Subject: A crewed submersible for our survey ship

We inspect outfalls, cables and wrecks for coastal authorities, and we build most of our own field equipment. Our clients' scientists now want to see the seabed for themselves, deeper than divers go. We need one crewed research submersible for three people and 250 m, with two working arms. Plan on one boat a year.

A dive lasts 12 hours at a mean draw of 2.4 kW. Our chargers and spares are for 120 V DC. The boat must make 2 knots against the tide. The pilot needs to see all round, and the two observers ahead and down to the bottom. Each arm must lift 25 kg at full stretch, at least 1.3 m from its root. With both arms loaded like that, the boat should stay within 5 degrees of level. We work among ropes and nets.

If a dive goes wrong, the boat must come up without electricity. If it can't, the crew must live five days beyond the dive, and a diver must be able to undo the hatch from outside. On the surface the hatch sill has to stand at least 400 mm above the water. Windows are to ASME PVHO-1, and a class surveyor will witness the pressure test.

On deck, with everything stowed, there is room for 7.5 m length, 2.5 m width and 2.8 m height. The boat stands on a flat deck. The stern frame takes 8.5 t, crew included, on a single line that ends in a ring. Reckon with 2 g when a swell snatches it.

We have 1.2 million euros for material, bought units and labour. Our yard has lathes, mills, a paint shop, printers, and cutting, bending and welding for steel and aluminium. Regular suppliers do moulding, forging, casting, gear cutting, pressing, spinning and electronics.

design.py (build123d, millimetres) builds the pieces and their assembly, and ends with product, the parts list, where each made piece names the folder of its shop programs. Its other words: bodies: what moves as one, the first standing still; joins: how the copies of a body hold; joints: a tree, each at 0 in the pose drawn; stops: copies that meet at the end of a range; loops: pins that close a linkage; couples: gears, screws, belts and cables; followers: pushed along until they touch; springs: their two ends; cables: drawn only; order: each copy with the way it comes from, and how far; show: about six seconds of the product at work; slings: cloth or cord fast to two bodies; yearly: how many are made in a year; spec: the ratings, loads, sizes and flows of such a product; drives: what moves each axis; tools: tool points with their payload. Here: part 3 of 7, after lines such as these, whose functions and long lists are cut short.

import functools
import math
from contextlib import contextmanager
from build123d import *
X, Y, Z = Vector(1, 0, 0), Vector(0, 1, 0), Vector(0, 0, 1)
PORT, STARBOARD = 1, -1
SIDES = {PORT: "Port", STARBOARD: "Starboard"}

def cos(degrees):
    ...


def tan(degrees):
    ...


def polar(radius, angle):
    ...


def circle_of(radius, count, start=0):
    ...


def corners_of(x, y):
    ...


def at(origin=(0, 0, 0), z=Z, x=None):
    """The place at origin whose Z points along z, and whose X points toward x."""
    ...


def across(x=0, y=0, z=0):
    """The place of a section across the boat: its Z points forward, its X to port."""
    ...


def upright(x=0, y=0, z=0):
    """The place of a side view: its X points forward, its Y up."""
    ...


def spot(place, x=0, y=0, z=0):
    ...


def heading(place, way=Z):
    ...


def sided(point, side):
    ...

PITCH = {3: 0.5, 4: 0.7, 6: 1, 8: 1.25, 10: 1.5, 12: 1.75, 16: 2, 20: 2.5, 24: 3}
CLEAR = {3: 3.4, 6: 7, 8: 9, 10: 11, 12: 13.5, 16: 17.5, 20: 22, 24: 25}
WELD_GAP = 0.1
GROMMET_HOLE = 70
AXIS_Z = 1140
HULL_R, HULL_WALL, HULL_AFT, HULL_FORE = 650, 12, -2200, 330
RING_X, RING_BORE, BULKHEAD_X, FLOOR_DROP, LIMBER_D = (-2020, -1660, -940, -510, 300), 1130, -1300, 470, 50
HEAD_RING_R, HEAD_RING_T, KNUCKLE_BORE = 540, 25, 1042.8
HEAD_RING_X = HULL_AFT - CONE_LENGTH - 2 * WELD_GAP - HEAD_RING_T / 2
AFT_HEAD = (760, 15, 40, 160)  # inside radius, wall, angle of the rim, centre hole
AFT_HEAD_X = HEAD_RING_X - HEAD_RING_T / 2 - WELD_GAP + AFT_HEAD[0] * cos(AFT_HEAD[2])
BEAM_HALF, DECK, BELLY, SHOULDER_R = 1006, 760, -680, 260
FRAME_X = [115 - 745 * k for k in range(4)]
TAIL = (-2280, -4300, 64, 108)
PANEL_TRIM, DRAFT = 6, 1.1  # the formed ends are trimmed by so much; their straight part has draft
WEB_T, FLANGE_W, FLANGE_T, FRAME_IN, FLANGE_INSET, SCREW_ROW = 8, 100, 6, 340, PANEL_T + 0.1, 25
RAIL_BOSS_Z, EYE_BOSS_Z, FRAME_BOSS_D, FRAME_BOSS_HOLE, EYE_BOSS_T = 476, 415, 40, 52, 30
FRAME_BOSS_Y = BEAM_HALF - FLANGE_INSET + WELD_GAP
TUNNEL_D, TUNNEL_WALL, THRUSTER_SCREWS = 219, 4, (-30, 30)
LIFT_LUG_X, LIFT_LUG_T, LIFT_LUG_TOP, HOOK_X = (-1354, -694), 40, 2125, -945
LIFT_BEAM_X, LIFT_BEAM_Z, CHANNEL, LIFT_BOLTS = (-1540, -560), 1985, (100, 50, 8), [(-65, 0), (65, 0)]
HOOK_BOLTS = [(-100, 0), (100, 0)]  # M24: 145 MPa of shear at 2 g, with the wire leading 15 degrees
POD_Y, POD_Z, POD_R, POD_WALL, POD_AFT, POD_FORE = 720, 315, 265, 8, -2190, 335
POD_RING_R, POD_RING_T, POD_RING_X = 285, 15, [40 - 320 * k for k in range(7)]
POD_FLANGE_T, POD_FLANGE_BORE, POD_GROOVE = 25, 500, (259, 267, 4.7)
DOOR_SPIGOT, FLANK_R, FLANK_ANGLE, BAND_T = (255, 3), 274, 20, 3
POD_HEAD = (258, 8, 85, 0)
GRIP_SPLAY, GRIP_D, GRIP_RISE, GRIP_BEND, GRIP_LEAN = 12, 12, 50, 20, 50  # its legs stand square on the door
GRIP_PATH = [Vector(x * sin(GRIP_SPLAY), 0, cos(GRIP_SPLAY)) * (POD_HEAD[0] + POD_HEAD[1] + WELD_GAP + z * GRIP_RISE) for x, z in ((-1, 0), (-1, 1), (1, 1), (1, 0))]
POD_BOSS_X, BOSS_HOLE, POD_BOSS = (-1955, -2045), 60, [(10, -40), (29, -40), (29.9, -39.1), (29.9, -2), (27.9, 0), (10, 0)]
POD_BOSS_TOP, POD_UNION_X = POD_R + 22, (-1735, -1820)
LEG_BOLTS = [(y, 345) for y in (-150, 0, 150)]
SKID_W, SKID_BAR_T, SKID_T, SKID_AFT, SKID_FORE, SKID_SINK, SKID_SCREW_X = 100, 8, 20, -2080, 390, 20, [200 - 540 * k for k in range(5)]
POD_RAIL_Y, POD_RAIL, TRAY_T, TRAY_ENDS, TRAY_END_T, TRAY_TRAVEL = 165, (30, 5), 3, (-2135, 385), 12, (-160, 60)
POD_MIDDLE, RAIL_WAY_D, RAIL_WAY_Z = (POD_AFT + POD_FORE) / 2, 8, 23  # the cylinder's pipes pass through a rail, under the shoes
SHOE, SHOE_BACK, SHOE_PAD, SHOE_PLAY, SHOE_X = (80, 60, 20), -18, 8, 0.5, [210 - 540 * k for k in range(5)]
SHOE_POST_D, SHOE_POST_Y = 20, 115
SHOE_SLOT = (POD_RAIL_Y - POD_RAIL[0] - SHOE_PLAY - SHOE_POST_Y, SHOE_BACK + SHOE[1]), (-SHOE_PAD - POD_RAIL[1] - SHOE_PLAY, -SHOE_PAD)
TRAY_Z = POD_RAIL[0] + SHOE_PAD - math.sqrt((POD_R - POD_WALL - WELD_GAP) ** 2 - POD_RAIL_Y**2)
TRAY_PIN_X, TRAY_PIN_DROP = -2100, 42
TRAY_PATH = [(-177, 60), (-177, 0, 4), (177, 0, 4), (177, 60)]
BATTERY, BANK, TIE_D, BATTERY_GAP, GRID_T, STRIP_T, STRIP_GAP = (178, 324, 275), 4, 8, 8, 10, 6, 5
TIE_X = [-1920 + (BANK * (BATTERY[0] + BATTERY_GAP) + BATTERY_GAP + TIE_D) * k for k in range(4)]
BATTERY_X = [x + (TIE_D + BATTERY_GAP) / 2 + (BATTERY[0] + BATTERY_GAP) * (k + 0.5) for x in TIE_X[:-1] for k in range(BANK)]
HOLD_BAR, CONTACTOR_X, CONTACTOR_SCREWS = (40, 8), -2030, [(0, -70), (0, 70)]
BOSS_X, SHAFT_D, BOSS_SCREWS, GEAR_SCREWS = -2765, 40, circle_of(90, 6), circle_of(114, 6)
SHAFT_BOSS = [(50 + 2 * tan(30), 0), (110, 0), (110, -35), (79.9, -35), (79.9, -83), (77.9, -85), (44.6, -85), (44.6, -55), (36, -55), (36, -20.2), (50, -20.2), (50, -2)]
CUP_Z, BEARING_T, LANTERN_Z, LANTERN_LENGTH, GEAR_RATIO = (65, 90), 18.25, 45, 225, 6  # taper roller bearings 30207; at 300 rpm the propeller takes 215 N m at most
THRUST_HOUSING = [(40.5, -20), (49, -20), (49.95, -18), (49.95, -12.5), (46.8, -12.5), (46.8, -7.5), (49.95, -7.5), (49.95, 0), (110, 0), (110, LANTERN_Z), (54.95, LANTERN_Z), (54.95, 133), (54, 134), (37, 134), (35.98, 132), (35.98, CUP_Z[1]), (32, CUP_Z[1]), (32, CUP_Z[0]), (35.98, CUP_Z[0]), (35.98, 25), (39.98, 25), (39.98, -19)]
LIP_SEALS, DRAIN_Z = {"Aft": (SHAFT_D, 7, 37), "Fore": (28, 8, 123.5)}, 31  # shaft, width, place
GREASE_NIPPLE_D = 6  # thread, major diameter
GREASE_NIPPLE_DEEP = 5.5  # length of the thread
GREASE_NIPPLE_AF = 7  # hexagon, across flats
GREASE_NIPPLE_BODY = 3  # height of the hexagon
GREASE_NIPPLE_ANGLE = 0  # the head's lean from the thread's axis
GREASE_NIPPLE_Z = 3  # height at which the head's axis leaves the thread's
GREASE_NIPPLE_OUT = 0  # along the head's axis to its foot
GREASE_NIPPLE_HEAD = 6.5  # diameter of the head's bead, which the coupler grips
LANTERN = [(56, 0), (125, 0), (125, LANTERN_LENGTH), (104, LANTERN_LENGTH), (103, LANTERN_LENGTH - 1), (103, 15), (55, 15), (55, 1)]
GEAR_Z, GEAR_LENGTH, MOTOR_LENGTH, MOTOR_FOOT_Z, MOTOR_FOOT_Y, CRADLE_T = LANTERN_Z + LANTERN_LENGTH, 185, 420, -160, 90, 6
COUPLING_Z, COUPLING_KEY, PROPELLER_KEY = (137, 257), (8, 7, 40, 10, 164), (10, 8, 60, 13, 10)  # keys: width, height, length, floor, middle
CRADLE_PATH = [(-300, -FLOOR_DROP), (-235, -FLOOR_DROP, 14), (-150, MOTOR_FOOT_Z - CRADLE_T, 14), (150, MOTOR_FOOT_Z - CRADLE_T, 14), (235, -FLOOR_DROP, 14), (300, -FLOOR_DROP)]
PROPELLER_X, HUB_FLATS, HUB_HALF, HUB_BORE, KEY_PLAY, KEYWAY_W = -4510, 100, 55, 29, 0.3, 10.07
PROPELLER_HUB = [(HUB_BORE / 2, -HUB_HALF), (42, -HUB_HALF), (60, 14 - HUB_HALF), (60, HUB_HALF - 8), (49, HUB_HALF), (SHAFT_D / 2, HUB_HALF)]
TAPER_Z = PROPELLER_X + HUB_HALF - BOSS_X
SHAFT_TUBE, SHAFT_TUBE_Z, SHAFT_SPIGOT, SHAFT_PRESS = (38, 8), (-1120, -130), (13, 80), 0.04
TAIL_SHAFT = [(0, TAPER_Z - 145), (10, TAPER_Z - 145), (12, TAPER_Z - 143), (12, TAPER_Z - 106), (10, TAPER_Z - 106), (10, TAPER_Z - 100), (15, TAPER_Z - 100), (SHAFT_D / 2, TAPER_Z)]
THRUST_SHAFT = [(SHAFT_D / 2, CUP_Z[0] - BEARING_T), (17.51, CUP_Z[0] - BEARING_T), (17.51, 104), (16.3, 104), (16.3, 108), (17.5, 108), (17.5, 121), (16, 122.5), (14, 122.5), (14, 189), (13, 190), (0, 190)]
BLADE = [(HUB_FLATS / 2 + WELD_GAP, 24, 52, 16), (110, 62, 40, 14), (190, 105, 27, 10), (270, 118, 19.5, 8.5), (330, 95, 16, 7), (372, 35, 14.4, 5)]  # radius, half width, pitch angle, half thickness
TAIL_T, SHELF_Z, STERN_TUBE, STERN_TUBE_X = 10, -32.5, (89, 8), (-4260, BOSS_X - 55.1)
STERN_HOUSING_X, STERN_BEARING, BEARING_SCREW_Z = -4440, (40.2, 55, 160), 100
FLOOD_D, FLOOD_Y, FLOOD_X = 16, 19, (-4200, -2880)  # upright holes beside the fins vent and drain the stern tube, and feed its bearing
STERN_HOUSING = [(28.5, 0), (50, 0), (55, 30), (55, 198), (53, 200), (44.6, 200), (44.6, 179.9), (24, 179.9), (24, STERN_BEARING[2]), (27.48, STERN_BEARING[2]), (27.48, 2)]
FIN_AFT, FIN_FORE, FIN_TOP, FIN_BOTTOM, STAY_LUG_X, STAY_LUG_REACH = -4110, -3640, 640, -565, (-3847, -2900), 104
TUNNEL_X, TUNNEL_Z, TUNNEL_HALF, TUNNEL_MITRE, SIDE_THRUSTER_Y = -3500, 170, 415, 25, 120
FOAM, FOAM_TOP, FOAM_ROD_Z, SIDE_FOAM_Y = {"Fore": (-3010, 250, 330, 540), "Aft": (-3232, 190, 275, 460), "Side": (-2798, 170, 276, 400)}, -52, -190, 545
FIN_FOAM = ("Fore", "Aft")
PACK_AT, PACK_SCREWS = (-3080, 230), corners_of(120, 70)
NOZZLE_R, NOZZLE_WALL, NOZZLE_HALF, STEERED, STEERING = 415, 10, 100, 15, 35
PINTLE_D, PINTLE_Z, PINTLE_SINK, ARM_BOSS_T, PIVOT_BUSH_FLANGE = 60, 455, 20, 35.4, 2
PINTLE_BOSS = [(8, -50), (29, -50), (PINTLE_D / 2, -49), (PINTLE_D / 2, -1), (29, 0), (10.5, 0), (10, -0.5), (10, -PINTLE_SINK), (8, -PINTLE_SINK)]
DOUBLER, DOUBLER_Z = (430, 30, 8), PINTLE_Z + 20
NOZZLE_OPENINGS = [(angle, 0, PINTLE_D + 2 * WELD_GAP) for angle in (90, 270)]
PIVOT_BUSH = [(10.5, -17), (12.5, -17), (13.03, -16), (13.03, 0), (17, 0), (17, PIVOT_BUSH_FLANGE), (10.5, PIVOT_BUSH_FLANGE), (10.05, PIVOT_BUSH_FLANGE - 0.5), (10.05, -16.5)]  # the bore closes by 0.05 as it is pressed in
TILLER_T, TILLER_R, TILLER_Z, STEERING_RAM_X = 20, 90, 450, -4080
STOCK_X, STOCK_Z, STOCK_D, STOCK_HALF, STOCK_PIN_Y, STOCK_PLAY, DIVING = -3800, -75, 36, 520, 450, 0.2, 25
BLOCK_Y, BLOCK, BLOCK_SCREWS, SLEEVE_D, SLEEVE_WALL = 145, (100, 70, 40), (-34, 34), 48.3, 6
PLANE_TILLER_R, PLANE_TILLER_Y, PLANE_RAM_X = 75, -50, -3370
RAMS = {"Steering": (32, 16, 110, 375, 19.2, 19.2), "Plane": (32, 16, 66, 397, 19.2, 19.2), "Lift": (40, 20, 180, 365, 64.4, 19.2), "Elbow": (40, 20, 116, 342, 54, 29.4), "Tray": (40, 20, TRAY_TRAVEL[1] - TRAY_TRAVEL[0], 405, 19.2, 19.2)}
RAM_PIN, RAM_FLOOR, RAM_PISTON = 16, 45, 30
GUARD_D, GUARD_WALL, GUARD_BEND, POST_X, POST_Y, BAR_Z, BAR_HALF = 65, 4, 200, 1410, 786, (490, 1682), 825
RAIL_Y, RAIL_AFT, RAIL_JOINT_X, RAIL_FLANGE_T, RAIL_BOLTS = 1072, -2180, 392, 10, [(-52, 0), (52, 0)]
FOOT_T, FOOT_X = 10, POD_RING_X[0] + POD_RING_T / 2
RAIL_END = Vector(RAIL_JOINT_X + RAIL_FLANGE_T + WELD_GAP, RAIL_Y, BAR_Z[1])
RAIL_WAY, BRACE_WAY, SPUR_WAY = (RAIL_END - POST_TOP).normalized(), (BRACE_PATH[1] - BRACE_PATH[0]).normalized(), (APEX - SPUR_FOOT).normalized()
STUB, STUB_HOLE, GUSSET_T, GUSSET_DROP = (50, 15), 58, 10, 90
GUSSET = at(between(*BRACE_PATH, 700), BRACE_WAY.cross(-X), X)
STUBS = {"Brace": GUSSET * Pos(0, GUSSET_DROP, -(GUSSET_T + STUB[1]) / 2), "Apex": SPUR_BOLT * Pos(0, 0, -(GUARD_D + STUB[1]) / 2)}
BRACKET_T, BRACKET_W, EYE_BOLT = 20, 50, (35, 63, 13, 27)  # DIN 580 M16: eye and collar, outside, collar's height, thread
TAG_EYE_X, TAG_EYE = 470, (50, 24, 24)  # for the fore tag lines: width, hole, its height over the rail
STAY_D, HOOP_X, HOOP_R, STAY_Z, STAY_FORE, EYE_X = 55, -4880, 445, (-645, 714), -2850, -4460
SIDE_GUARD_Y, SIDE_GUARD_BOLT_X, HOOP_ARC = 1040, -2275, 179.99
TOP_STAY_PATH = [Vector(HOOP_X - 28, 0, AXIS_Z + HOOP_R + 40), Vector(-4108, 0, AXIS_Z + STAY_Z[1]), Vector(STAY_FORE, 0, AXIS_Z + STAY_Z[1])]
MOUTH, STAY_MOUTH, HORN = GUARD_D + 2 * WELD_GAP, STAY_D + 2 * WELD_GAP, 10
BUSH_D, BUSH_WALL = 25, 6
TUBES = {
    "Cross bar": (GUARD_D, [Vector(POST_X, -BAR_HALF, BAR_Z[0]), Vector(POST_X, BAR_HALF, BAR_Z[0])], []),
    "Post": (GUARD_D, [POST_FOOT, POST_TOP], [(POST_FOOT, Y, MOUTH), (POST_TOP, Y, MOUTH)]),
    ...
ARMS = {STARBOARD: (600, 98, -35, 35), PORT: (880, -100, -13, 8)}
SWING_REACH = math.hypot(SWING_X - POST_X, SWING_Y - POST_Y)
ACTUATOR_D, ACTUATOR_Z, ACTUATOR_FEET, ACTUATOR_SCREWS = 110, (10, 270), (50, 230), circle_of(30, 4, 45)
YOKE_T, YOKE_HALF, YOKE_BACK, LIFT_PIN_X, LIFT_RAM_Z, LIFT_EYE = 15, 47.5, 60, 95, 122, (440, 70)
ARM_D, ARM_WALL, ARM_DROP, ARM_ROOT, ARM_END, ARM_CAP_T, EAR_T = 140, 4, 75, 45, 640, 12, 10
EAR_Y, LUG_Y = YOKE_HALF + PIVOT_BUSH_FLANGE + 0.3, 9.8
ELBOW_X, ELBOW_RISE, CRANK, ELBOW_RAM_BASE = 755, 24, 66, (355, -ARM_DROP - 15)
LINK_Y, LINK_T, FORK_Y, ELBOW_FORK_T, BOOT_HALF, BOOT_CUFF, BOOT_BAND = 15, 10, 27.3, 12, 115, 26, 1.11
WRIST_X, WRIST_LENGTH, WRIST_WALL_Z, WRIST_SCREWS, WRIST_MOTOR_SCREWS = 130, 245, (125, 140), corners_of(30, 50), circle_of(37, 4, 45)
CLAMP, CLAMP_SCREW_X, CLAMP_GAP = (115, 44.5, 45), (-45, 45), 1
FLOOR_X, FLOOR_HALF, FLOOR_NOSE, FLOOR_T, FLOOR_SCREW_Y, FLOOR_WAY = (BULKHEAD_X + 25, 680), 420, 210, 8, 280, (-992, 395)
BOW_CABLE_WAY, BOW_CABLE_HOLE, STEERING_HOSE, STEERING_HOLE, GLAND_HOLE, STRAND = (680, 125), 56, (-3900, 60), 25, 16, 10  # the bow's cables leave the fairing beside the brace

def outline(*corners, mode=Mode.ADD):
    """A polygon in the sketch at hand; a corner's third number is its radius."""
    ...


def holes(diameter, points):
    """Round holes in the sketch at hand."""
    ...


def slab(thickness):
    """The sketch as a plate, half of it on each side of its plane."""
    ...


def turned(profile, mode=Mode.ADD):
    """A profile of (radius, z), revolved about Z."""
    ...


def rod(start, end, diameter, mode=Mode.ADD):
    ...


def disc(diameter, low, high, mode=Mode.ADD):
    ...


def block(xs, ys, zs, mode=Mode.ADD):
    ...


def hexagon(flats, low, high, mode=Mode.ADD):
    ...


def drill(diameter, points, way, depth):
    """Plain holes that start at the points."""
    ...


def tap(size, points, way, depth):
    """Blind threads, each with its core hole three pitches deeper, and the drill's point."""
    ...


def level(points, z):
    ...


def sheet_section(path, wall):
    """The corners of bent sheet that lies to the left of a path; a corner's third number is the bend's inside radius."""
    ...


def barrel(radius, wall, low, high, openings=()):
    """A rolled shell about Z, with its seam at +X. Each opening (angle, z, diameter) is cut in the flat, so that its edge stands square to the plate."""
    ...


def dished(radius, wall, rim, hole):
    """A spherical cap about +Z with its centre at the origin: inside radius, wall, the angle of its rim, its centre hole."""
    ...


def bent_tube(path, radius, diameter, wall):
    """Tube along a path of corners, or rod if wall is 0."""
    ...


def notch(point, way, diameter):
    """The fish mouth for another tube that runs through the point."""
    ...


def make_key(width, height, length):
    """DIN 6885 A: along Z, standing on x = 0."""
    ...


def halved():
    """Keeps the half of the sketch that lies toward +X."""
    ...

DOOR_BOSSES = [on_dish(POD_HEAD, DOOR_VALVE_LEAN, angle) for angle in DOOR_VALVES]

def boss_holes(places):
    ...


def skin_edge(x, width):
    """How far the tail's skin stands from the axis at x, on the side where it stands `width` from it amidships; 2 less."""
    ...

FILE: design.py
def make_lifting_beam():
    """One of two channels, back to back."""
    height, width, wall = CHANNEL
    with BuildPart() as part:
        block(LIFT_BEAM_X, (-height / 2, height / 2), (0, width))
        block(LIFT_BEAM_X, (wall - height / 2, height / 2 - wall), (wall, width), Mode.SUBTRACT)
        drill(CLEAR[24], [(x + u, v, 0) for x in LIFT_LUG_X for u, v in LIFT_BOLTS], Z, wall)
        drill(CLEAR[24], [(HOOK_X + u, v, 0) for u, v in HOOK_BOLTS], Z, wall)
    return part.part


def make_lifting_hook():
    with BuildPart() as part:
        with BuildSketch():
            with Locations((-10, 195)):
                Circle(108)
            outline((-40, -50), (40, -50), (40, 70), (-20, 140), (-85, 120), (-40, 70))
            outline((70, 140), (112, 140), (92, 180))
            RectangleRounded(2 * HOOK_BOLTS[1][0] + 80, CHANNEL[0], 30)
            holes(116, [(2, 190)])
            outline((-22, 137), (41, 70), (130, 70), (130, 140), (60, 140), (50, 170), mode=Mode.SUBTRACT)
            holes(CLEAR[24], HOOK_BOLTS)
        slab(LIFT_LUG_T)
        rod((32, 60, 0), (68, 165, 0), 14)
    return part.part


def make_pod_barrel():
    with BuildPart() as part:
        disc(2 * POD_R, POD_AFT, POD_FORE)
        disc(2 * (POD_R - POD_WALL), POD_AFT, POD_FORE, Mode.SUBTRACT)
        drill(BOSS_HOLE, [(0, POD_R, x) for x in POD_BOSS_X + POD_UNION_X], -Y, 30)
    return part.part


def make_pod_ring(guard=None):
    """One half, clamped on the tube and welded. Its foot carries the skid; each of the foremost has an ear for a tube of the bow guard."""
    with BuildPart() as part:
        with BuildSketch():
            Circle(POD_RING_R)
            foot = SKID_T + SKID_BAR_T + WELD_GAP - POD_Z
            outline((-SKID_W / 2, foot), (SKID_W / 2, foot), (SKID_W / 2, 0), (-SKID_W / 2, 0))
            if guard:
                y, z = abs(guard[-1].Y - POD_Y), guard[-1].Z - POD_Z
                with Locations((y / 2, z / 2)):
                    SlotCenterToCenter(math.hypot(y, z), GUARD_D, rotation=math.degrees(math.atan2(z, y)))
                holes(CLEAR[16], [(y, z)])
            Circle(POD_R + WELD_GAP, mode=Mode.SUBTRACT)
            halved()
        slab(POD_RING_T)
    return part.part


def flank(radius):
    """How far a door flange's flank lies behind its face."""
    return POD_FLANGE_T - (radius - FLANK_R) * tan(FLANK_ANGLE)


def make_pod_flange(grooved=False):
    (inner, outer, depth), (spigot, height) = POD_GROOVE, DOOR_SPIGOT
    with BuildPart() as part:
        turned([(0, -POD_FLANGE_T), (FLANK_R, -POD_FLANGE_T), (POD_RING_R, -flank(POD_RING_R)), (POD_RING_R, 0), (0, 0)])
        if grooved:
            turned([(inner, 0), (inner, -depth), (outer, -depth), (outer, 0)], Mode.SUBTRACT)
            disc(2 * spigot, -height - 0.5, 0, Mode.SUBTRACT)
        else:
            disc(2 * spigot - 0.5, 0, height)
        disc(POD_FLANGE_BORE, -POD_FLANGE_T, height, Mode.SUBTRACT)
    return part.part


def make_pod_head(aft=False):
    with BuildPart() as part:
        dished(*POD_HEAD)
        boss_holes(DOOR_BOSSES * aft)
    return part.part


def make_door_grip():
    with BuildPart() as part:
        bent_tube(GRIP_PATH, GRIP_BEND, GRIP_D, 0)
    return part.part


def make_door_lug():
    with BuildPart() as part:
        with BuildSketch():
            outline(polar(200, 25), (*polar(320, 32), 15), (*polar(320, 52), 15), polar(200, 62))
            Circle(POD_HEAD[0] + POD_HEAD[1] + WELD_GAP, mode=Mode.SUBTRACT)
            holes(24, [polar(292, 42)])
        slab(WEB_T)
    return part.part


def make_door_band():
    """One of two halves. Its crown stays clear of the flanges' rims."""
    lip, crown = FLANK_R + 2, POD_RING_R + 2
    inside = [(lip, flank(lip)), (crown, flank(crown)), (crown, -flank(crown)), (lip, -flank(lip))]
    with BuildPart() as part:
        turned(inside + [(r + BAND_T * (r == crown), z + math.copysign(BAND_T, z)) for r, z in inside[::-1]])
        for way in (-1, 1):
            rod((0, way * (crown + 14), 0), (45, way * (crown + 14), 0), 26)
        block((0, 400), (-400, 400), (-50, 50), Mode.INTERSECT)
    return part.part


def make_pod_boss():
    with BuildPart() as part:
        turned(POD_BOSS)
    return part.part


def make_pod_leg():
    with BuildPart() as part:
        with BuildSketch():
            outline((-205, 140), (205, 140), (205, 385, 15), (-205, 385, 15))
            Circle(POD_R + WELD_GAP, mode=Mode.SUBTRACT)
            holes(CLEAR[16], LEG_BOLTS)
        slab(WEB_T)
    return part.part


def make_skid_bar():
    with BuildPart() as part:
        block((SKID_AFT, POD_FORE - 15), (-SKID_W / 2, SKID_W / 2), (0, SKID_BAR_T))
        drill(8, [(x, 0, 0) for x in SKID_SCREW_X], Z, SKID_BAR_T)
    return part.part


def make_skid():
    with BuildPart() as part:
        block((SKID_AFT, SKID_FORE), (-SKID_W / 2, SKID_W / 2), (0, SKID_T))
        with Locations(*[at((x, 0, 0), -Z) for x in SKID_SCREW_X]):
            CounterSinkHole(CLEAR[8] / 2, SKID_SINK / 2, counter_sink_angle=90)
    return part.part


def make_pod_rail():
    """An angle, along X with its heel on the axis; it serves both sides."""
    (leg, wall), half = POD_RAIL, POD_FORE - POD_MIDDLE - 10
    with BuildPart() as part:
        block((-half, half), (0, leg), (0, leg))
        block((-half, half), (wall, leg), (wall, leg), Mode.SUBTRACT)
        drill(RAIL_WAY_D, [(way * (x - POD_MIDDLE), 0, RAIL_WAY_Z) for x in POD_UNION_X for way in (-1, 1)], Y, wall)
    return part.part


def make_tray_shoe():
    """It runs on the rail's flange, and its lip holds the tray down."""
    length, width, height = SHOE
    with BuildPart() as part:
        block((-length / 2, length / 2), (SHOE_BACK, SHOE_BACK + width), (-height, 0))
        block((-length, length), *SHOE_SLOT, Mode.SUBTRACT)
        disc(SHOE_POST_D + SHOE_PLAY, -height, 0, Mode.SUBTRACT)
    return part.part


def make_shoe_post():
    with BuildPart() as part:
        disc(SHOE_POST_D, 0, SHOE[2])
        disc(8, 0, SHOE[2], Mode.SUBTRACT)
    return part.part


def make_tray_end():
    """It leads the cylinder's moment into the tray's sides."""
    (half, top), low = TRAY_PATH[-1], -TRAY_PIN_DROP - 22
    with BuildPart() as part:
        with BuildSketch():
            outline((-half, top), (-half, 0, 7), (-60, 0), (-15, low, 10), (15, low, 10), (60, 0), (half, 0, 7), (half, top))
        extrude(amount=-TRAY_END_T)
    return part.part


def make_tray_lug():
    back, top = TRAY_ENDS[0] - TRAY_PIN_X, TRAY_PIN_DROP - WELD_GAP
    with BuildPart() as part:
        with BuildSketch():
            outline((back, -22), (22, -22, 18), (50, top), (back, top))
            holes(RAM_PIN, [(0, 0)])
        slab(TILLER_T)
    return part.part


def make_pod_lug():
    foot = TRAY_PIN_DROP - TRAY_Z - math.sqrt((POD_R - POD_WALL - WELD_GAP) ** 2 - (TILLER_T / 2) ** 2)
    with BuildPart() as part:
        with BuildSketch():
            outline((-90, foot), (90, foot), (90, foot + 10), (18, 22, 18), (-18, 22, 18), (-30, foot + 20, 10), (-90, foot + 10))
            holes(RAM_PIN, [(0, 0)])
        slab(TILLER_T)
    return part.part


def make_battery_tray():
    with BuildPart() as part:
        with BuildSketch(Plane.XY.offset(TRAY_ENDS[0])):
            outline(*sheet_section(TRAY_PATH, TRAY_T))
        extrude(amount=TRAY_ENDS[1] - TRAY_ENDS[0])
        drill(CLEAR[8], [(0, 0, x) for x in TIE_X] + [(y, 0, CONTACTOR_X + x) for x, y in CONTACTOR_SCREWS], Y, TRAY_T)
    return part.part


def make_battery():
    with BuildPart() as part:
        with BuildSketch():
            RectangleRounded(*BATTERY[:2], 8)
        extrude(amount=BATTERY[2])
        chamfer(part.edges().group_by(Axis.Z)[0], 4)
        for side in SIDES:
            rod((0, side * 120, BATTERY[2]), (0, side * 120, BATTERY[2] + 18), 18)
    return part.part


def make_battery_grid():
    with BuildPart() as part:
        with BuildSketch():
            with Locations((sum(TIE_X) / len(TIE_X), 0)):
                Rectangle(TIE_X[-1] - TIE_X[0] + 40, BATTERY[1] + 2 * BATTERY_GAP)
            with Locations(*[(x, 0) for x in BATTERY_X]):
                RectangleRounded(*BATTERY[:2], 8, mode=Mode.SUBTRACT)
            holes(CLEAR[8], [(x, 0) for x in TIE_X])
        extrude(amount=GRID_T)
    return part.part


def make_hold_down_bar(thickness=HOLD_BAR[1]):
    """The bar, or the rubber strip under it."""
    with BuildPart() as part:
        block((TIE_X[0] - 20, TIE_X[-1] + 20), (-HOLD_BAR[0] / 2, HOLD_BAR[0] / 2), (0, thickness))
        drill(CLEAR[8], [(x, 0, 0) for x in TIE_X], Z, thickness)
    return part.part


def make_tie_rod():
    with BuildPart() as part:
        disc(TIE_D, -315, 0)
    return part.part


def make_contactor():
    with BuildPart() as part:
        block((-50, 50), (-90, 90), (0, 110))
        for x, y in corners_of(25, 60):
            rod((x, y, 110), (x, y, 130), 12)
        drill(8, level(CONTACTOR_SCREWS, 0), Z, 16)
    return part.part


def keyseat(key, z):
    width, height, length, floor, _ = key
    add(Pos(floor, 0, z) * make_key(width, 2 * height, length), mode=Mode.SUBTRACT)

def make_shaft_boss():
    with BuildPart() as part:
        turned(SHAFT_BOSS)
        tap(12, level(BOSS_SCREWS, 0), -Z, 23)
    return part.part


HOUSING_PORTS = {10: at((0, -110, DRAIN_Z), -Y), 6: at((0, 54.95, sum(CUP_Z) / 2), Y)}  # by their threads: the drain, the greaser


def make_thrust_housing():
    with BuildPart() as part:
        turned(THRUST_HOUSING)
        drill(CLEAR[12], level(BOSS_SCREWS, 0), Z, LANTERN_Z)
        for size, port in HOUSING_PORTS.items():
            drill(size - PITCH[size], [port.position], -heading(port), abs(port.position.Y))
            drill(size, [port.position], -heading(port), 1.5 * size)
    return part.part


def make_lip_seal(name):
    """DIN 3760 A; its open side faces aft."""
    shaft, width, _ = LIP_SEALS[name]
    r = shaft / 2
    with BuildPart() as part:
        turned([(r, 2), (r + 2, 0.5), (r + 3, 1), (r + 3, width - 2), (32, width - 2), (32, 0), (35.5, 0), (36, 1), (36, width), (r + 1.5, width)])
    return part.part


def make_drain_nipple():
    with BuildPart() as part:
        hexagon(14, 0, 6)
        turned([(0, -10), (5, -10), (5, 6), (4, 6), (4, 20), (4.6, 20), (3.8, 26), (0, 26)])
        disc(6, -10, 26, Mode.SUBTRACT)
    return part.part


def make_grease_nipple_nipple():
    lean = math.radians(GREASE_NIPPLE_ANGLE)
    along = (math.sin(lean), 0, math.cos(lean))
    with BuildPart() as nipple:
        Cylinder(GREASE_NIPPLE_D / 2, GREASE_NIPPLE_DEEP, align=(Align.CENTER, Align.CENTER, Align.MAX))
        chamfer(nipple.edges().group_by(Axis.Z)[0], 0.6)
        with BuildSketch():
            RegularPolygon(GREASE_NIPPLE_AF / 2, 6, major_radius=False, rotation=30)  # a flat faces +x
        extrude(amount=GREASE_NIPPLE_BODY)
        with BuildSketch(Plane(origin=(0, 0, GREASE_NIPPLE_Z), x_dir=(along[2], 0, -along[0]), z_dir=(0, -1, 0))):  # half the head
            f = GREASE_NIPPLE_OUT
            Polygon((0, 0), (3, 0), (3, f), (2.45, f + 1.4), (2.45, f + 2.8), (GREASE_NIPPLE_HEAD / 2, f + 3.8), (GREASE_NIPPLE_HEAD / 2, f + 4.9), (1.6, f + 7.5), (0, f + 7.5), align=None)
        revolve(axis=Axis((0, 0, GREASE_NIPPLE_Z), along))
        with Locations(Plane(origin=(0, 0, GREASE_NIPPLE_Z), x_dir=(along[2], 0, -along[0]), z_dir=along).offset(GREASE_NIPPLE_OUT + 7.5)):
            Cylinder(1, 1, mode=Mode.SUBTRACT)
            with Locations((0, 0, -0.9)):
                Sphere(0.9)  # the ball that closes it
        with Locations((0, 0, -GREASE_NIPPLE_DEEP)):
            Cylinder(1.25, GREASE_NIPPLE_DEEP + GREASE_NIPPLE_Z, align=(Align.CENTER, Align.CENTER, Align.MIN), mode=Mode.SUBTRACT)
    return nipple.part


def make_bearing_cup():
    with BuildPart() as part:
        turned([(29, 0), (34.5, 0), (36, 1.5), (36, 15), (32.7, 15)])
    return part.part


def make_bearing_cone():
    with BuildPart() as part:
        turned([(17.5, 1.25), (23.2, 1.25), (23.2, 3.5), (21.2, 3.5), (23.3, 15), (26.3, 15), (26.3, BEARING_T), (19, BEARING_T), (17.5, BEARING_T - 1.5)])
        with Locations(*[Rot(0, 0, 360 * k / 17) * Pos(26.75, 0, 9.24) * Rot(0, 11.93, 0) for k in range(17)]):
            Cone(4.16, 4.55, 11.5)
    return part.part


def make_shaft_nut():
    with BuildPart() as part:
        turned([(17.5, 0), (22, 0), (26, 2), (26, 11), (17.5, 11)])
        with PolarLocations(26, 4):
            Box(5, 5, 30, mode=Mode.SUBTRACT)
    return part.part


def spigot(z, way):
    radius, length = SHAFT_SPIGOT[0] + SHAFT_PRESS / 2, SHAFT_SPIGOT[1]
    return [(SHAFT_D / 2, z - 2 * way), (SHAFT_TUBE[0] / 2, z), (radius, z), (radius, z + way * (length - 1)), (radius - 1, z + way * length), (0, z + way * length)]


def make_tail_shaft():
    with BuildPart() as part:
        turned(TAIL_SHAFT + spigot(SHAFT_TUBE_Z[0], 1))
        keyseat(PROPELLER_KEY, TAPER_Z - HUB_HALF + PROPELLER_KEY[4])
    return part.part


def make_thrust_shaft():
    with BuildPart() as part:
        turned(spigot(SHAFT_TUBE_Z[1], -1)[::-1] + THRUST_SHAFT)
        keyseat(COUPLING_KEY, COUPLING_KEY[4])
    return part.part


def make_shaft_tube():
    (diameter, wall), (radius, length) = SHAFT_TUBE, SHAFT_SPIGOT
    aft, fore = ([(diameter / 2, z), (radius + 0.5, z), (radius, z + way), (radius, z + way * (length + 2)), (diameter / 2 - wall, z + way * (length + 2))] for z, way in zip(SHAFT_TUBE_Z, (1, -1)))
    with BuildPart() as part:
        turned(aft + fore[::-1])
    return part.part


def make_lantern():
    with BuildPart() as part:
        turned(LANTERN)
        drill(CLEAR[12], level(BOSS_SCREWS, 0), Z, 15)
        tap(10, level(GEAR_SCREWS, LANTERN_LENGTH), -Z, 23)
        for side in SIDES:
            drill(80, [(0, side * 130, LANTERN_LENGTH - 80)], Y * -side, 50)
        drill(30, [(0, 130, sum(CUP_Z) / 2 - LANTERN_Z)], -Y, 50)  # for the grease gun
    return part.part


def keyed_stub(diameter, low, high, mode=Mode.ADD):
    """A shaft's end with its key, or the bore that takes it."""
    play = 0.1 * (mode == Mode.SUBTRACT)
    disc(diameter, low, high, mode)
    block((0, diameter / 2 + 3 + 3 * play), (-4 - play / 4, 4 + play / 4), (low, high), mode)


def make_coupling():
    low, high = COUPLING_Z
    with BuildPart() as part:
        turned([(0, low), (33, low), (33, low + 35), (40, low + 35), (40, high - 35), (33, high - 35), (33, high), (0, high)])
        keyed_stub(28, low, high, Mode.SUBTRACT)
    return part.part


def make_reducer_case():
    with BuildPart() as part:
        turned([(14.1, -5), (102.95, -5), (102.95, 0), (125, 0), (125, 20), (100, 20), (100, GEAR_LENGTH - 20), (125, GEAR_LENGTH - 20), (125, GEAR_LENGTH), (30.1, GEAR_LENGTH), (30.1, 125), (75.1, 125), (75.1, 20), (14.1, 20)])
        drill(CLEAR[10], level(GEAR_SCREWS, 0), Z, 20)
        drill(CLEAR[10], level(circle_of(114, 6, 30), GEAR_LENGTH), -Z, 20)
    return part.part


def make_reducer_output():
    with BuildPart() as part:
        keyed_stub(28, -68, -15)
        disc(28, -15, 21)
        disc(150, 20.2, 80)
    return part.part


def make_reducer_input():
    with BuildPart() as part:
        disc(90, 80.4, 124.8)
        disc(60, 124, GEAR_LENGTH - 5)
        keyed_stub(28, GEAR_LENGTH - 62, GEAR_LENGTH, Mode.SUBTRACT)
    return part.part


def make_main_motor():
    foot = RING_X[0] - BOSS_X - GEAR_Z - GEAR_LENGTH
    with BuildPart() as part:
        turned([(14.1, 0), (125, 0), (125, MOTOR_LENGTH - 20), (105, MOTOR_LENGTH), (0, MOTOR_LENGTH), (0, MOTOR_LENGTH - 30), (70.2, MOTOR_LENGTH - 30), (70.2, 40), (14.1, 40)])
        block((-60, 60), (-100, MOTOR_FOOT_Z), (foot - 40, foot + 40))
        block((-110, 110), (MOTOR_FOOT_Z, MOTOR_FOOT_Z + 15), (foot - 40, foot + 40))
        block((-60, 60), (100, 180), (220, 340))
        drill(CLEAR[10], [(side * MOTOR_FOOT_Y, MOTOR_FOOT_Z, foot) for side in SIDES], Y, 15)
        drill(10, level(circle_of(114, 6, 30), 0), Z, 24)
    return part.part


def make_main_armature():
    with BuildPart() as part:
        keyed_stub(28, -60, -6)
        disc(28, -6, 41)
        disc(140, 40.2, MOTOR_LENGTH - 30.2)
    return part.part


def make_motor_cradle():
    with BuildPart() as part:
        with BuildSketch():
            outline(*sheet_section(CRADLE_PATH, CRADLE_T))
        slab(100)
        drill(CLEAR[8], [(side * FLOOR_SCREW_Y, -FLOOR_DROP, 0) for side in SIDES], Y, CRADLE_T)
        drill(CLEAR[10], [(side * MOTOR_FOOT_Y, MOTOR_FOOT_Z, 0) for side in SIDES], -Y, CRADLE_T)
    return part.part


def make_propeller_hub():
    _, height, _, floor, _ = PROPELLER_KEY
    with BuildPart() as part:
        hexagon(HUB_FLATS, -HUB_HALF, HUB_HALF)
        turned(PROPELLER_HUB, Mode.INTERSECT)
        block((0, floor + height + KEY_PLAY), (-KEYWAY_W / 2, KEYWAY_W / 2), (-HUB_HALF, HUB_HALF), Mode.SUBTRACT)
    return part.part


def blade_sections():
    """At each radius an oval that is sheared to the pitch angle, as its two halves."""
    oval = [(1, 0), (1, 1), (0, 1), (-1, 1), (-1, 0)]
    return [[Edge.make_bezier(*[Vector(r, way * half * u, way * (half * u * tan(pitch) + thick * v)) for u, v in oval]) for way in (1, -1)] for r, half, pitch, thick in BLADE]


def make_propeller_blade():
    with BuildPart() as part:
        sections = blade_sections()
        sides = [face for halves in zip(*sections) for face in Shell.make_loft([Wire([half]) for half in halves]).faces()]
        add(Solid(Shell([*sides, Face(Wire(sections[0])), Face(Wire(sections[-1]))])).fix())
    return part.part


def make_stern_tube():
    with BuildPart() as part:
        disc(STERN_TUBE[0], *STERN_TUBE_X)
        disc(STERN_TUBE[0] - 2 * STERN_TUBE[1], *STERN_TUBE_X, Mode.SUBTRACT)
        drill(FLOOD_D, [(side * FLOOD_Y, -STERN_TUBE[0], x) for x in FLOOD_X for side in SIDES], Y, 2 * STERN_TUBE[0])
    return part.part


def make_stern_housing():
    with BuildPart() as part:
        turned(STERN_HOUSING)
        drill(8, [(-60, 0, BEARING_SCREW_Z)], X, 120)
    return part.part


def clear_of_hull(offset):
    """Takes the hull's end and the stern tube out of the sketch of a plate whose nearest face is `offset` from the axis."""
    def half(radius):
        return math.sqrt(radius**2 - offset**2) + WELD_GAP

    ring, housing = HEAD_RING_T / 2 + WELD_GAP, STERN_HOUSING_X + 200 + WELD_GAP
    steps = [(-4600, 55), (housing, 55), (housing, STERN_TUBE[0] / 2), (BOSS_X - 85.3, STERN_TUBE[0] / 2), (BOSS_X - 85.3, 80), (HEAD_RING_X - ring, 80), (HEAD_RING_X - ring, HEAD_RING_R), (HEAD_RING_X + ring + HEAD_RING_T + WELD_GAP, HEAD_RING_R), (HULL_AFT - 10, HULL_R + 1.5), (-2000, HULL_R + 1.5)]
    outline(*[(x, half(r)) for x, r in steps], *[(x, -half(r)) for x, r in steps[::-1]], mode=Mode.SUBTRACT)
    with BuildSketch(mode=Mode.PRIVATE) as head:
        with Locations((AFT_HEAD_X, 0)):
            Circle(half(AFT_HEAD[0] + AFT_HEAD[1]))
        with Locations((HEAD_RING_X - 300, 0)):
            Rectangle(600, 1200, mode=Mode.INTERSECT)
    add(head.sketch, mode=Mode.SUBTRACT)


def make_fin(upper=True):
    """The upper or the lower plate of the tail, with its fin and the arm that carries the nozzle."""
    way, top, skin_z = (1, FIN_TOP, DECK) if upper else (-1, -FIN_BOTTOM, -BELLY)
    tab, lug_z, arm, tip = STAY_LUG_X[1], abs(STAY_Z[upper]) - STAY_LUG_REACH, PROPELLER_X + PINTLE_D / 2 + WELD_GAP, TAIL[1] + PANEL_TRIM
    fore = [(HULL_AFT + 25, skin_z - 2), (TAIL[0], skin_z - 2, 400)] if upper else [(-2460, 0), skin_edge(-2460, skin_z)]
    corners = [(fore[0][0], 1), *fore[not upper :], skin_edge(tab + 50, skin_z), (tab + 30, lug_z + 25, 15), (tab - 30, lug_z + 25, 15), skin_edge(tab - 50, skin_z), skin_edge(FIN_FORE + 40, skin_z), (FIN_FORE - 15, top, 20), (FIN_AFT, top, 10)]
    corners += [(FIN_AFT, PINTLE_Z + 37, 10)] * upper + [(arm, PINTLE_Z + 37), (arm, PINTLE_Z + 3), (FIN_AFT - 200, PINTLE_Z + 3, 20), (FIN_AFT, PINTLE_Z - 70 * upper - 10, 20), skin_edge(FIN_AFT, skin_z), skin_edge(tip, skin_z), (tip, 1)]
    with BuildPart() as part:
        with BuildSketch():
            outline(*[(x, way * z, *radius) for x, z, *radius in corners])
            clear_of_hull(0)
            holes(CLEAR[12], [(x, way * lug_z) for x in STAY_LUG_X])
            holes(*((TUNNEL_D + 2 * WELD_GAP, [(TUNNEL_X, TUNNEL_Z)]) if upper else (STOCK_D + 8, [(STOCK_X, STOCK_Z)])))
            holes(*((200, [(-2950, 330), (-3210, 250)]) if upper else (CLEAR[12], [(FOAM[name][0], FOAM_ROD_Z) for name in FIN_FOAM])))
            holes(130, [(-2780, way * 400)])
        slab(TAIL_T)
    return part.part


def make_tail_shelf():
    fore, tip = HULL_AFT + 25, TAIL[1] + PANEL_TRIM
    with BuildPart() as part:
        with BuildSketch():
            outline((fore, 1), (fore, BEAM_HALF - 2), (SIDE_GUARD_BOLT_X + 45, BEAM_HALF - 2), (SIDE_GUARD_BOLT_X + 40, SIDE_GUARD_Y + 24, 20), (SIDE_GUARD_BOLT_X - 40, SIDE_GUARD_Y + 24, 20), skin_edge(TAIL[0] - TAIL[3], BEAM_HALF), skin_edge(tip, BEAM_HALF), (tip, 1))
            clear_of_hull(-SHELF_Z - TAIL_T / 2)
            holes(CLEAR[12], [(SIDE_GUARD_BOLT_X, SIDE_GUARD_Y), (FOAM["Side"][0], SIDE_FOAM_Y)])
            holes(CLEAR[10], [(STOCK_X + x, BLOCK_Y) for x in BLOCK_SCREWS])
            holes(CLEAR[8], [(PACK_AT[0] + x, PACK_AT[1] + y) for x, y in PACK_SCREWS])
            holes(240, [(-2560, 720), (-2315, 830)])
            holes(160, [(-2920, 560), (-3480, 280), PACK_AT, (-3100, 480), (-2850, 350), (-3320, 150), (-3650, 170)])
        slab(TAIL_T)
    return part.part


def make_side_tunnel():
    reach = TUNNEL_D * tan(TUNNEL_MITRE)
    with BuildPart() as part:
        with BuildSketch(Plane.XZ):
            outline((-TUNNEL_D, reach - TUNNEL_HALF), (TUNNEL_D, -reach - TUNNEL_HALF), (TUNNEL_D, reach + TUNNEL_HALF), (-TUNNEL_D, TUNNEL_HALF - reach))
        slab(2 * TUNNEL_D)
        disc(TUNNEL_D, -600, 600, Mode.INTERSECT)
        disc(TUNNEL_D - 2 * TUNNEL_WALL, -600, 600, Mode.SUBTRACT)
        drill(CLEAR[8], [(TUNNEL_D / 2, 0, SIDE_THRUSTER_Y + z) for z in THRUSTER_SCREWS], -X, 10)
        drill(GLAND_HOLE, [(TUNNEL_D / 2, 0, SIDE_THRUSTER_Y)], -X, 10)
    return part.part


def make_foam_block(name):
    _, length, depth, width = FOAM[name]
    with BuildPart() as part:
        block((-length / 2, length / 2), (FOAM_TOP - FOAM_ROD_Z - depth, FOAM_TOP - FOAM_ROD_Z), (0, width))
        disc(CLEAR[12], 0, width, Mode.SUBTRACT)
    return part.part


def foam_rod_length(name):
    return TAIL_T + FOAM[name][3] * (2 if name in FIN_FOAM else 1) + 50


def make_foam_rod(length):
    with BuildPart() as part:
        disc(12, -length, 0)
    return part.part


def foam_block(name):
    _, length, depth, width = FOAM[name]
    return bought(f"closed-cell pressure foam block {length} x {depth} x {width}, 250 kg/m3, for 300 m", "PVC", "#c9b98a plastic", round(length * depth * width / 4000))


def make_power_pack():
    with BuildPart() as part:
        block((-140, 140), (-90, 90), (0, 40))
        rod((-190, 0, 130), (40, 0, 130), 220)
        rod((40, 0, 130), (200, 0, 130), 170)
        block((-60, 20), (-50, 50), (200, 270))
        drill(8, level(PACK_SCREWS, 0), Z, 18)
    return part.part


SHUTTLE_SEAT = across(150, 0, 140)


def make_valve_pack():
    with BuildPart() as part:
        block((-150, 150), (-95, 95), (0, 170))
        for x, y in [(x, y) for x in range(-120, 121, 40) for y in (-50, 50)]:
            rod((x, y, 170), (x, y, 195), 20)
        drill(8, [spot(SHUTTLE_SEAT, *ear) for ear in ears("Shuttle block")], -X, 18)
        drill(8, level(PACK_SCREWS, 0), Z, 18)
    return part.part


def make_nozzle():
    with BuildPart() as part:
        barrel(NOZZLE_R, NOZZLE_WALL, -NOZZLE_HALF, NOZZLE_HALF, NOZZLE_OPENINGS)
    return part.part


def make_nozzle_vane():
    inside = NOZZLE_R - NOZZLE_WALL - WELD_GAP
    half = [(-45, inside), (-NOZZLE_HALF, inside), (-230, 300, 40)], [(-108, 250, 100)]
    with BuildPart() as part:
        with BuildSketch():
            outline(*half[1], *half[0], *[(x, -z, *r) for x, z, *r in (half[1] + half[0])[::-1]])
        slab(TAIL_T)
    return part.part


def make_pintle_boss():
    with BuildPart() as part:
        turned(PINTLE_BOSS)
    return part.part


def make_arm_doubler():
    """A pair of them stiffens each fin's arm against the nozzle's side force."""
    length, width, thickness = DOUBLER
    with BuildPart() as part:
        block((0, length), (-width / 2, width / 2), (0, thickness))
    return part.part


def make_arm_boss():
    half = ARM_BOSS_T / 2
    with BuildPart() as part:
        turned([(13.5, -half), (PINTLE_D / 2, -half), (PINTLE_D / 2, half), (13.5, half), (13, half - 0.5), (13, 0.5 - half)])
    return part.part


def make_pivot_bush():
    with BuildPart() as part:
        turned(PIVOT_BUSH)
    return part.part


def make_tiller(reach, hub, bore):
    with BuildPart() as part:
        with BuildSketch():
            Circle(hub / 2)
            outline((0, -hub / 2 + 4), (reach + 20, -17, 14), (reach + 20, 17, 14), (0, hub / 2 - 4))
            holes(bore, [(0, 0)])
            holes(RAM_PIN, [(reach, 0)])
        extrude(amount=-TILLER_T)
    return part.part


def make_ram_lug():
    foot = TILLER_R - TAIL_T / 2 - WELD_GAP
    with BuildPart() as part:
        with BuildSketch():
            outline((-22, -22, 18), (25, -22, 18), (80, foot), (-22, foot))
            holes(RAM_PIN, [(0, 0)])
        extrude(amount=-TILLER_T)
    return part.part


def make_plane_ram_lug():
    foot = SHELF_Z - TAIL_T / 2 - WELD_GAP - STOCK_Z + PLANE_TILLER_R
    with BuildPart() as part:
        with BuildSketch():
            outline((-22, -22, 18), (22, -22, 18), (40, foot), (-80, foot), (-22, 35, 20))
            holes(RAM_PIN, [(0, 0)])
        extrude(amount=-TILLER_T)
    return part.part


def make_plane_stock():
    with BuildPart() as part:
        disc(STOCK_D, -STOCK_HALF, STOCK_HALF)
        drill(12, [(0, -20, side * STOCK_PIN_Y) for side in SIDES], Y, 40)
    return part.part


def make_stock_block():
    top = SHELF_Z - TAIL_T / 2 - STOCK_Z
    with BuildPart() as part:
        block((-BLOCK[0] / 2, BLOCK[0] / 2), (top - BLOCK[1], top), (-BLOCK[2] / 2, BLOCK[2] / 2))
        disc(STOCK_D + STOCK_PLAY, -BLOCK[2], BLOCK[2], Mode.SUBTRACT)
        drill(CLEAR[10], [(x, top, 0) for x in BLOCK_SCREWS], -Y, BLOCK[1])
    return part.part


def make_plane_sleeve():
    inboard = BLOCK_Y + BLOCK[2] / 2 + 0.3
    with BuildPart() as part:
        disc(SLEEVE_D, inboard, STOCK_HALF)
        disc(SLEEVE_D - 2 * SLEEVE_WALL, inboard, STOCK_HALF, Mode.SUBTRACT)
        drill(12, [(0, -30, STOCK_PIN_Y)], Y, 60)
    return part.part


def make_dive_plane():
    slot = SLEEVE_D / 2 + WELD_GAP
    with BuildPart() as part:
        with BuildSketch():
            outline((100, 385, 15), (60, 800, 60), (-260, 800, 40), (-300, 215, 15))
            outline((-slot, 0), (slot, 0), (slot, STOCK_HALF + WELD_GAP), (-slot, STOCK_HALF + WELD_GAP), mode=Mode.SUBTRACT)
        slab(TAIL_T)
    return part.part


def make_ram_barrel(name):
    """Along X from the base's eye."""
    bore, rod_d, stroke, closed, width, _ = RAMS[name]
    with BuildPart() as part:
        disc(2 * RAM_PIN + 2, -width / 2, width / 2)
        block((0, 31), (-12, 12), (-9, 9))
        rod(X * 30, X * (closed - 55), bore + 10)
        for x in (RAM_FLOOR + 5, closed - 75):
            rod((x, 0, 0), (x, bore / 2 + 14, 0), 14)
        disc(RAM_PIN + 0.06, -width, width, Mode.SUBTRACT)
        rod(X * RAM_FLOOR, X * (RAM_FLOOR + RAM_PISTON + stroke), bore, Mode.SUBTRACT)
        rod(X * RAM_FLOOR, X * closed, rod_d + 0.1, Mode.SUBTRACT)
    return part.part


def make_ram_rod(name):
    bore, rod_d, _, closed, _, width = RAMS[name]
    with BuildPart() as part:
        disc(2 * RAM_PIN, -width / 2, width / 2)
        block((-30, 0), (-10, 10), (-9, 9))
        rod(X * -29, X * (RAM_FLOOR - closed), rod_d)
        rod(X * (RAM_FLOOR - closed), X * (RAM_FLOOR + RAM_PISTON - closed), bore - 0.1)
        disc(RAM_PIN + 0.06, -width, width, Mode.SUBTRACT)
    return part.part


def tube_place(name, side=PORT):
    """A tube lies along its own Z, with X upward."""
    start, end = (sided(point, side) for point in TUBES[name][1][:2])
    return at(start, end - start, X if name == "Post" else Z)


def tube_path(name, side=PORT):
    """An end with a fish mouth stops short of its node, so that the horns are blunt."""
    _, path, cuts = TUBES[name]
    ends = [end + (inner - end).normalized() * HORN * any(end == cut[0] for cut in cuts) for end, inner in (path[:2], path[:-3:-1])]
    return [spot(tube_place(name, side).inverse(), *sided(point, side)) for point in (ends[0], *path[1:-1], ends[1])]


def tube_cuts(name, side=PORT):
    own = tube_place(name, side).inverse()
    return [(spot(own, *sided(point, side)), heading(own, sided(way, side)).normalized(), diameter) for point, way, diameter in TUBES[name][2]]


def make_tube(name, side=PORT):
    diameter, path = TUBES[name][0], tube_path(name, side)
    with BuildPart() as part:
        if len(path) > 2:
            bent_tube(path, GUARD_BEND, diameter, GUARD_WALL)
        else:
            disc(diameter, path[0].Z, path[1].Z)
            disc(diameter - 2 * GUARD_WALL, path[0].Z, path[1].Z, Mode.SUBTRACT)
        for cut in tube_cuts(name, side):
            notch(*cut)
        if name == "Fore rail":
            split(bisect_by=Plane(tube_place(name).inverse() * at(RAIL_END, X)))
    return part.part


def make_hoop_half():
    with BuildPart() as part:
        with BuildSketch(Plane.XZ):
            with Locations((HOOP_R, 0)):
                Circle(STAY_D / 2)
                Circle(STAY_D / 2 - GUARD_WALL, mode=Mode.SUBTRACT)
        revolve(axis=Axis.Z, revolution_arc=HOOP_ARC)
    return part.part


def make_tube_plug(diameter):
    with BuildPart() as part:
        turned([(3, -12), (diameter / 2 - GUARD_WALL - 1, -12), (diameter / 2 - GUARD_WALL + 0.4, -9), (diameter / 2 - GUARD_WALL + 0.4, 0), (diameter / 2, 0), (diameter / 2, 4), (diameter / 2 - 4, 12), (diameter / 2 - 12, 18), (3, 22)])
    return part.part


def make_bolt_bush(length):
    """It is welded through a tube, and takes the bolt's squeeze."""
    with BuildPart() as part:
        disc(BUSH_D, -length / 2, length / 2)
        disc(BUSH_D - 2 * BUSH_WALL, -length / 2, length / 2, Mode.SUBTRACT)
    return part.part


def make_guard_foot():
    spigot = GUARD_D / 2 - GUARD_WALL - WELD_GAP
    with BuildPart() as part:
        turned([(8, 0), (GUARD_D / 2, 0), (GUARD_D / 2, FOOT_T), (spigot, FOOT_T), (spigot, 34), (spigot - 1, 35), (8, 35)])
    return part.part


def make_rail_flange():
    with BuildPart() as part:
        with BuildSketch():
            outline((-72, -16, 12), (0, -48, 40), (72, -16, 12), (72, 16, 12), (0, 48, 40), (-72, 16, 12))
            holes(CLEAR[10], RAIL_BOLTS)
            holes(20, [(0, 0)])
        extrude(amount=RAIL_FLANGE_T)
    return part.part


def make_rail_bracket():
    """It hangs under the rail, and is bolted to the end of a frame's boss."""
    half, top = BRACKET_W / 2, BAR_Z[1] - GUARD_D / 2 - WELD_GAP - AXIS_Z - RAIL_BOSS_Z
    with BuildPart() as part:
        with BuildSketch():
            outline((-half, -half, 20), (half, -half, 20), (half, top), (-half, top))
            holes(CLEAR[16], [(0, 0)])
        slab(BRACKET_T)
    return part.part


def make_rail_boss():
    length = RAIL_Y - BRACKET_T / 2 - FRAME_BOSS_Y
    with BuildPart() as part:
        disc(FRAME_BOSS_D, 0, length)
        tap(16, [(0, 0, length)], -Z, 30)
    return part.part


def make_eye_boss():
    with BuildPart() as part:
        disc(FRAME_BOSS_D, 0, EYE_BOSS_T)
        disc(16, 0, EYE_BOSS_T, Mode.SUBTRACT)
    return part.part


def make_eye_bolt():
    eye, outside, collar, length = EYE_BOLT
    with BuildPart() as part:
        turned([(0, -length), (7, -length), (8, 1 - length), (8, 0), (eye / 2, 0), (eye / 2, collar / 2), (eye / 4, collar), (0, collar)])
        with Locations(upright(0, 0, outside / 2 + 1)):
            Torus((outside + eye) / 4, (outside - eye) / 4)
    return part.part


def make_gusset():
    way = heading(GUSSET.inverse(), -BRACE_WAY)
    edge = Z.cross(way) * (GUARD_D / 2 + WELD_GAP)
    with BuildPart() as part:
        with BuildSketch():
            outline(tuple(edge - way * 55)[:2], tuple(edge + way * 130)[:2], (34, 50, 40), (12, GUSSET_DROP + 36, 10), (-16, GUSSET_DROP + 36, 10))
            holes(CLEAR[12], [(0, GUSSET_DROP)])
        slab(GUSSET_T)
    return part.part


def make_stub(name):
    with BuildPart() as part:
        with BuildSketch():
            aft = FRAME_X[0] + WEB_T / 2 + WELD_GAP - STUBS[name].position.X
            outline((aft, -STUB[0] / 2), (25, -STUB[0] / 2, 20), (25, STUB[0] / 2, 20), (aft, STUB[0] / 2))
            holes(12, [(0, 0)])
        slab(STUB[1])
    return part.part


def make_stay_lug():
    top = STAY_LUG_REACH - math.sqrt((STAY_D / 2) ** 2 - (TAIL_T / 2) ** 2)
    with BuildPart() as part:
        with BuildSketch():
            outline((-25, -22, 15), (25, -22, 15), (25, top), (-25, top))
            holes(CLEAR[12], [(0, 0)])
        extrude(amount=TAIL_T)
    return part.part


def make_towing_eye():
    rise = (TOP_STAY_PATH[1].Z - TOP_STAY_PATH[0].Z) / (TOP_STAY_PATH[1].X - TOP_STAY_PATH[0].X)
    foot = (STAY_D / 2 + WELD_GAP) * math.hypot(1, rise)
    with BuildPart() as part:
        with BuildSketch():
            outline((-25, foot - 25 * rise), (150, foot + 150 * rise), (150, foot + 150 * rise + 6), (-25, foot + 100, 18))
            holes(24, [(2, foot + 62)])
        slab(TAIL_T)
    return part.part


def make_tag_eye():
    (width, hole, rise), foot = TAG_EYE, GUARD_D / 2 + WELD_GAP
    with BuildPart() as part:
        with BuildSketch():
            outline((-width / 2, foot), (width / 2, foot), (width / 2, foot + rise + width / 2, 22), (-width / 2, foot + rise + width / 2, 22))
            holes(hole, [(0, foot + rise)])
        slab(GUSSET_T)
    return part.part


def make_clamp_half():
    with BuildPart() as part:
        block((-CLAMP[0] / 2, CLAMP[0] / 2), (CLAMP_GAP, CLAMP[1]), (-CLAMP[2] / 2, CLAMP[2] / 2))
        disc(GUARD_D, -CLAMP[2], CLAMP[2], Mode.SUBTRACT)
        drill(CLEAR[12], [(x, 0, 0) for x in CLAMP_SCREW_X], Y, CLAMP[1])
    return part.part


def clamp_foot(z=0):
    block((-CLAMP[0] / 2, CLAMP[0] / 2), (CLAMP[1], CLAMP[1] + 28), (z - CLAMP[2] / 2, z + CLAMP[2] / 2))
    drill(12, [(x, CLAMP[1], z) for x in CLAMP_SCREW_X], Y, 24)


def make_swing_actuator():
    low, high = ACTUATOR_Z[0] + 20, ACTUATOR_Z[1] - 20
    with BuildPart() as part:
        for z in ACTUATOR_FEET:
            clamp_foot(z)
            block((-28, 28), (CLAMP[1] + 26, SWING_REACH), (z - CLAMP[2] / 2, z + CLAMP[2] / 2))
        rod((0, SWING_REACH, low), (0, SWING_REACH, high), ACTUATOR_D)
        rod((0, SWING_REACH, low), (0, SWING_REACH, high), 60.1, Mode.SUBTRACT)
    return part.part


def make_swing_shaft():
    low, high = ACTUATOR_Z
    with BuildPart() as part:
        turned([(0, low + 0.1), (48, low + 0.1), (48, low + 19.8), (30, low + 19.8), (30, high - 19.8), (48, high - 19.8), (48, high - 0.1), (0, high - 0.1)])
        drill(10, level(ACTUATOR_SCREWS, low), Z, 17)
        drill(10, level(ACTUATOR_SCREWS, high), -Z, 17)
    return part.part


def make_yoke_plate():
    with BuildPart() as part:
        with BuildSketch():
            outline((-YOKE_HALF, -YOKE_HALF, 45), (YOKE_BACK, -YOKE_HALF), (YOKE_BACK, YOKE_HALF), (-YOKE_HALF, YOKE_HALF, 45))
            holes(CLEAR[10], ACTUATOR_SCREWS)
        slab(YOKE_T)
    return part.part


def make_yoke_cheek():
    back, top = YOKE_BACK + WELD_GAP - LIFT_PIN_X, ACTUATOR_Z[1] + YOKE_T
    with BuildPart() as part:
        with BuildSketch():
            outline((back, ACTUATOR_Z[0] - YOKE_T), (-22, -27, 12), (27, -27, 26), (27, 170, 60), (-5, top, 10), (back, top))
            holes(26, [(0, 0)])
            holes(RAM_PIN, [(0, LIFT_RAM_Z)])
        slab(YOKE_T)
    return part.part


def make_arm_tube():
    with BuildPart() as part:
        disc(ARM_D, ARM_ROOT, ARM_END)
        disc(ARM_D - 2 * ARM_WALL, ARM_ROOT, ARM_END, Mode.SUBTRACT)
        drill(RAM_PIN, [(-ARM_D, ELBOW_RAM_BASE[1] + ARM_DROP, ELBOW_RAM_BASE[0])], X, 2 * ARM_D)
    return part.part

def make_arm_cap(screwed=False):
    """The hoses pass through its middle."""
    with BuildPart() as part:
        with BuildSketch():
            Circle(ARM_D / 2)
            holes(26 if screwed else GROMMET_HOLE, [(0, 0)])
            if screwed:
                holes(CLEAR[8], [(y, x) for x, y in WRIST_SCREWS])
        extrude(amount=-ARM_CAP_T)
    return part.part


def make_arm_ear():
    cap = ARM_ROOT - ARM_CAP_T - WELD_GAP
    with BuildPart() as part:
        with BuildSketch():
            outline((-28, 28, 27), (-28, -50, 40), (cap - 10, -ARM_DROP - 35), (cap, -ARM_DROP - 35), (cap, -ARM_DROP + 35), (28, -20), (28, 28, 27))
            holes(20, [(0, 0)])
        slab(EAR_T)
    return part.part


def make_lift_lug():
    foot = math.sqrt((ARM_D / 2) ** 2 - LUG_Y**2) + WELD_GAP - ARM_DROP - LIFT_EYE[1]
    with BuildPart() as part:
        with BuildSketch():
            outline((-50, foot), (50, foot), (20, foot + 35, 20), (20, 20, 18), (-20, 20, 18), (-20, foot + 35, 20))
            holes(RAM_PIN, [(0, 0)])
        slab(EAR_T)
    return part.part


def make_elbow_fork():
    """Its tail reaches back to the cylinder's base, and carries that pin close to the eye."""
    base_x, base_y = ELBOW_RAM_BASE[0] - ELBOW_X, ELBOW_RAM_BASE[1] + ARM_DROP - ELBOW_RISE
    half, mouth = math.sqrt((ARM_D / 2 - ARM_WALL) ** 2 - (FORK_Y + ELBOW_FORK_T) ** 2) - WELD_GAP, ARM_END - ELBOW_X
    tail = [(mouth - 90, base_y + 18, 40), (base_x - 20, base_y + 18, 16), (base_x - 20, base_y - 18, 16), (mouth - 90, base_y - 18, 40)]
    with BuildPart() as part:
        with BuildSketch():
            outline((mouth - 40, -half - ELBOW_RISE), (mouth + 8, -half - ELBOW_RISE), (25, -22, 22), (25, 25, 22), (mouth + 8, half - ELBOW_RISE), (mouth - 40, half - ELBOW_RISE), *tail)
            holes(20, [(0, 0)])
            holes(RAM_PIN, [(base_x, base_y)])
        slab(ELBOW_FORK_T)
    return part.part


def make_elbow_link():
    cap = WRIST_X - ARM_CAP_T - WELD_GAP
    with BuildPart() as part:
        with BuildSketch():
            outline((-26, 26, 25), (-19, -CRANK - 18, 17), (cap, -ELBOW_RISE - 56), (cap, 26))
            holes(26, [(0, 0)])
            holes(RAM_PIN, [(0, -CRANK)])
        slab(LINK_T)
    return part.part


def along_boot(side, share):
    """A section of the boot, from -1 at the upper arm to 1 at the forearm, in the elbow's side view."""
    turn = ARMS[side][3]
    start, end = Vector(-BOOT_HALF, -ELBOW_RISE), spot(Rot(0, 0, turn), BOOT_HALF, -ELBOW_RISE)
    corner, t = spot(Rot(0, 0, turn / 2), 0, -ELBOW_RISE / cos(turn / 2)), (max(-1, min(1, share)) + 1) / 2
    way = Vector(*polar(1, turn * t))
    return at(start * (1 - t) ** 2 + corner * 2 * t * (1 - t) + end * t * t + way * BOOT_HALF * (share - 2 * t + 1), way, Z)
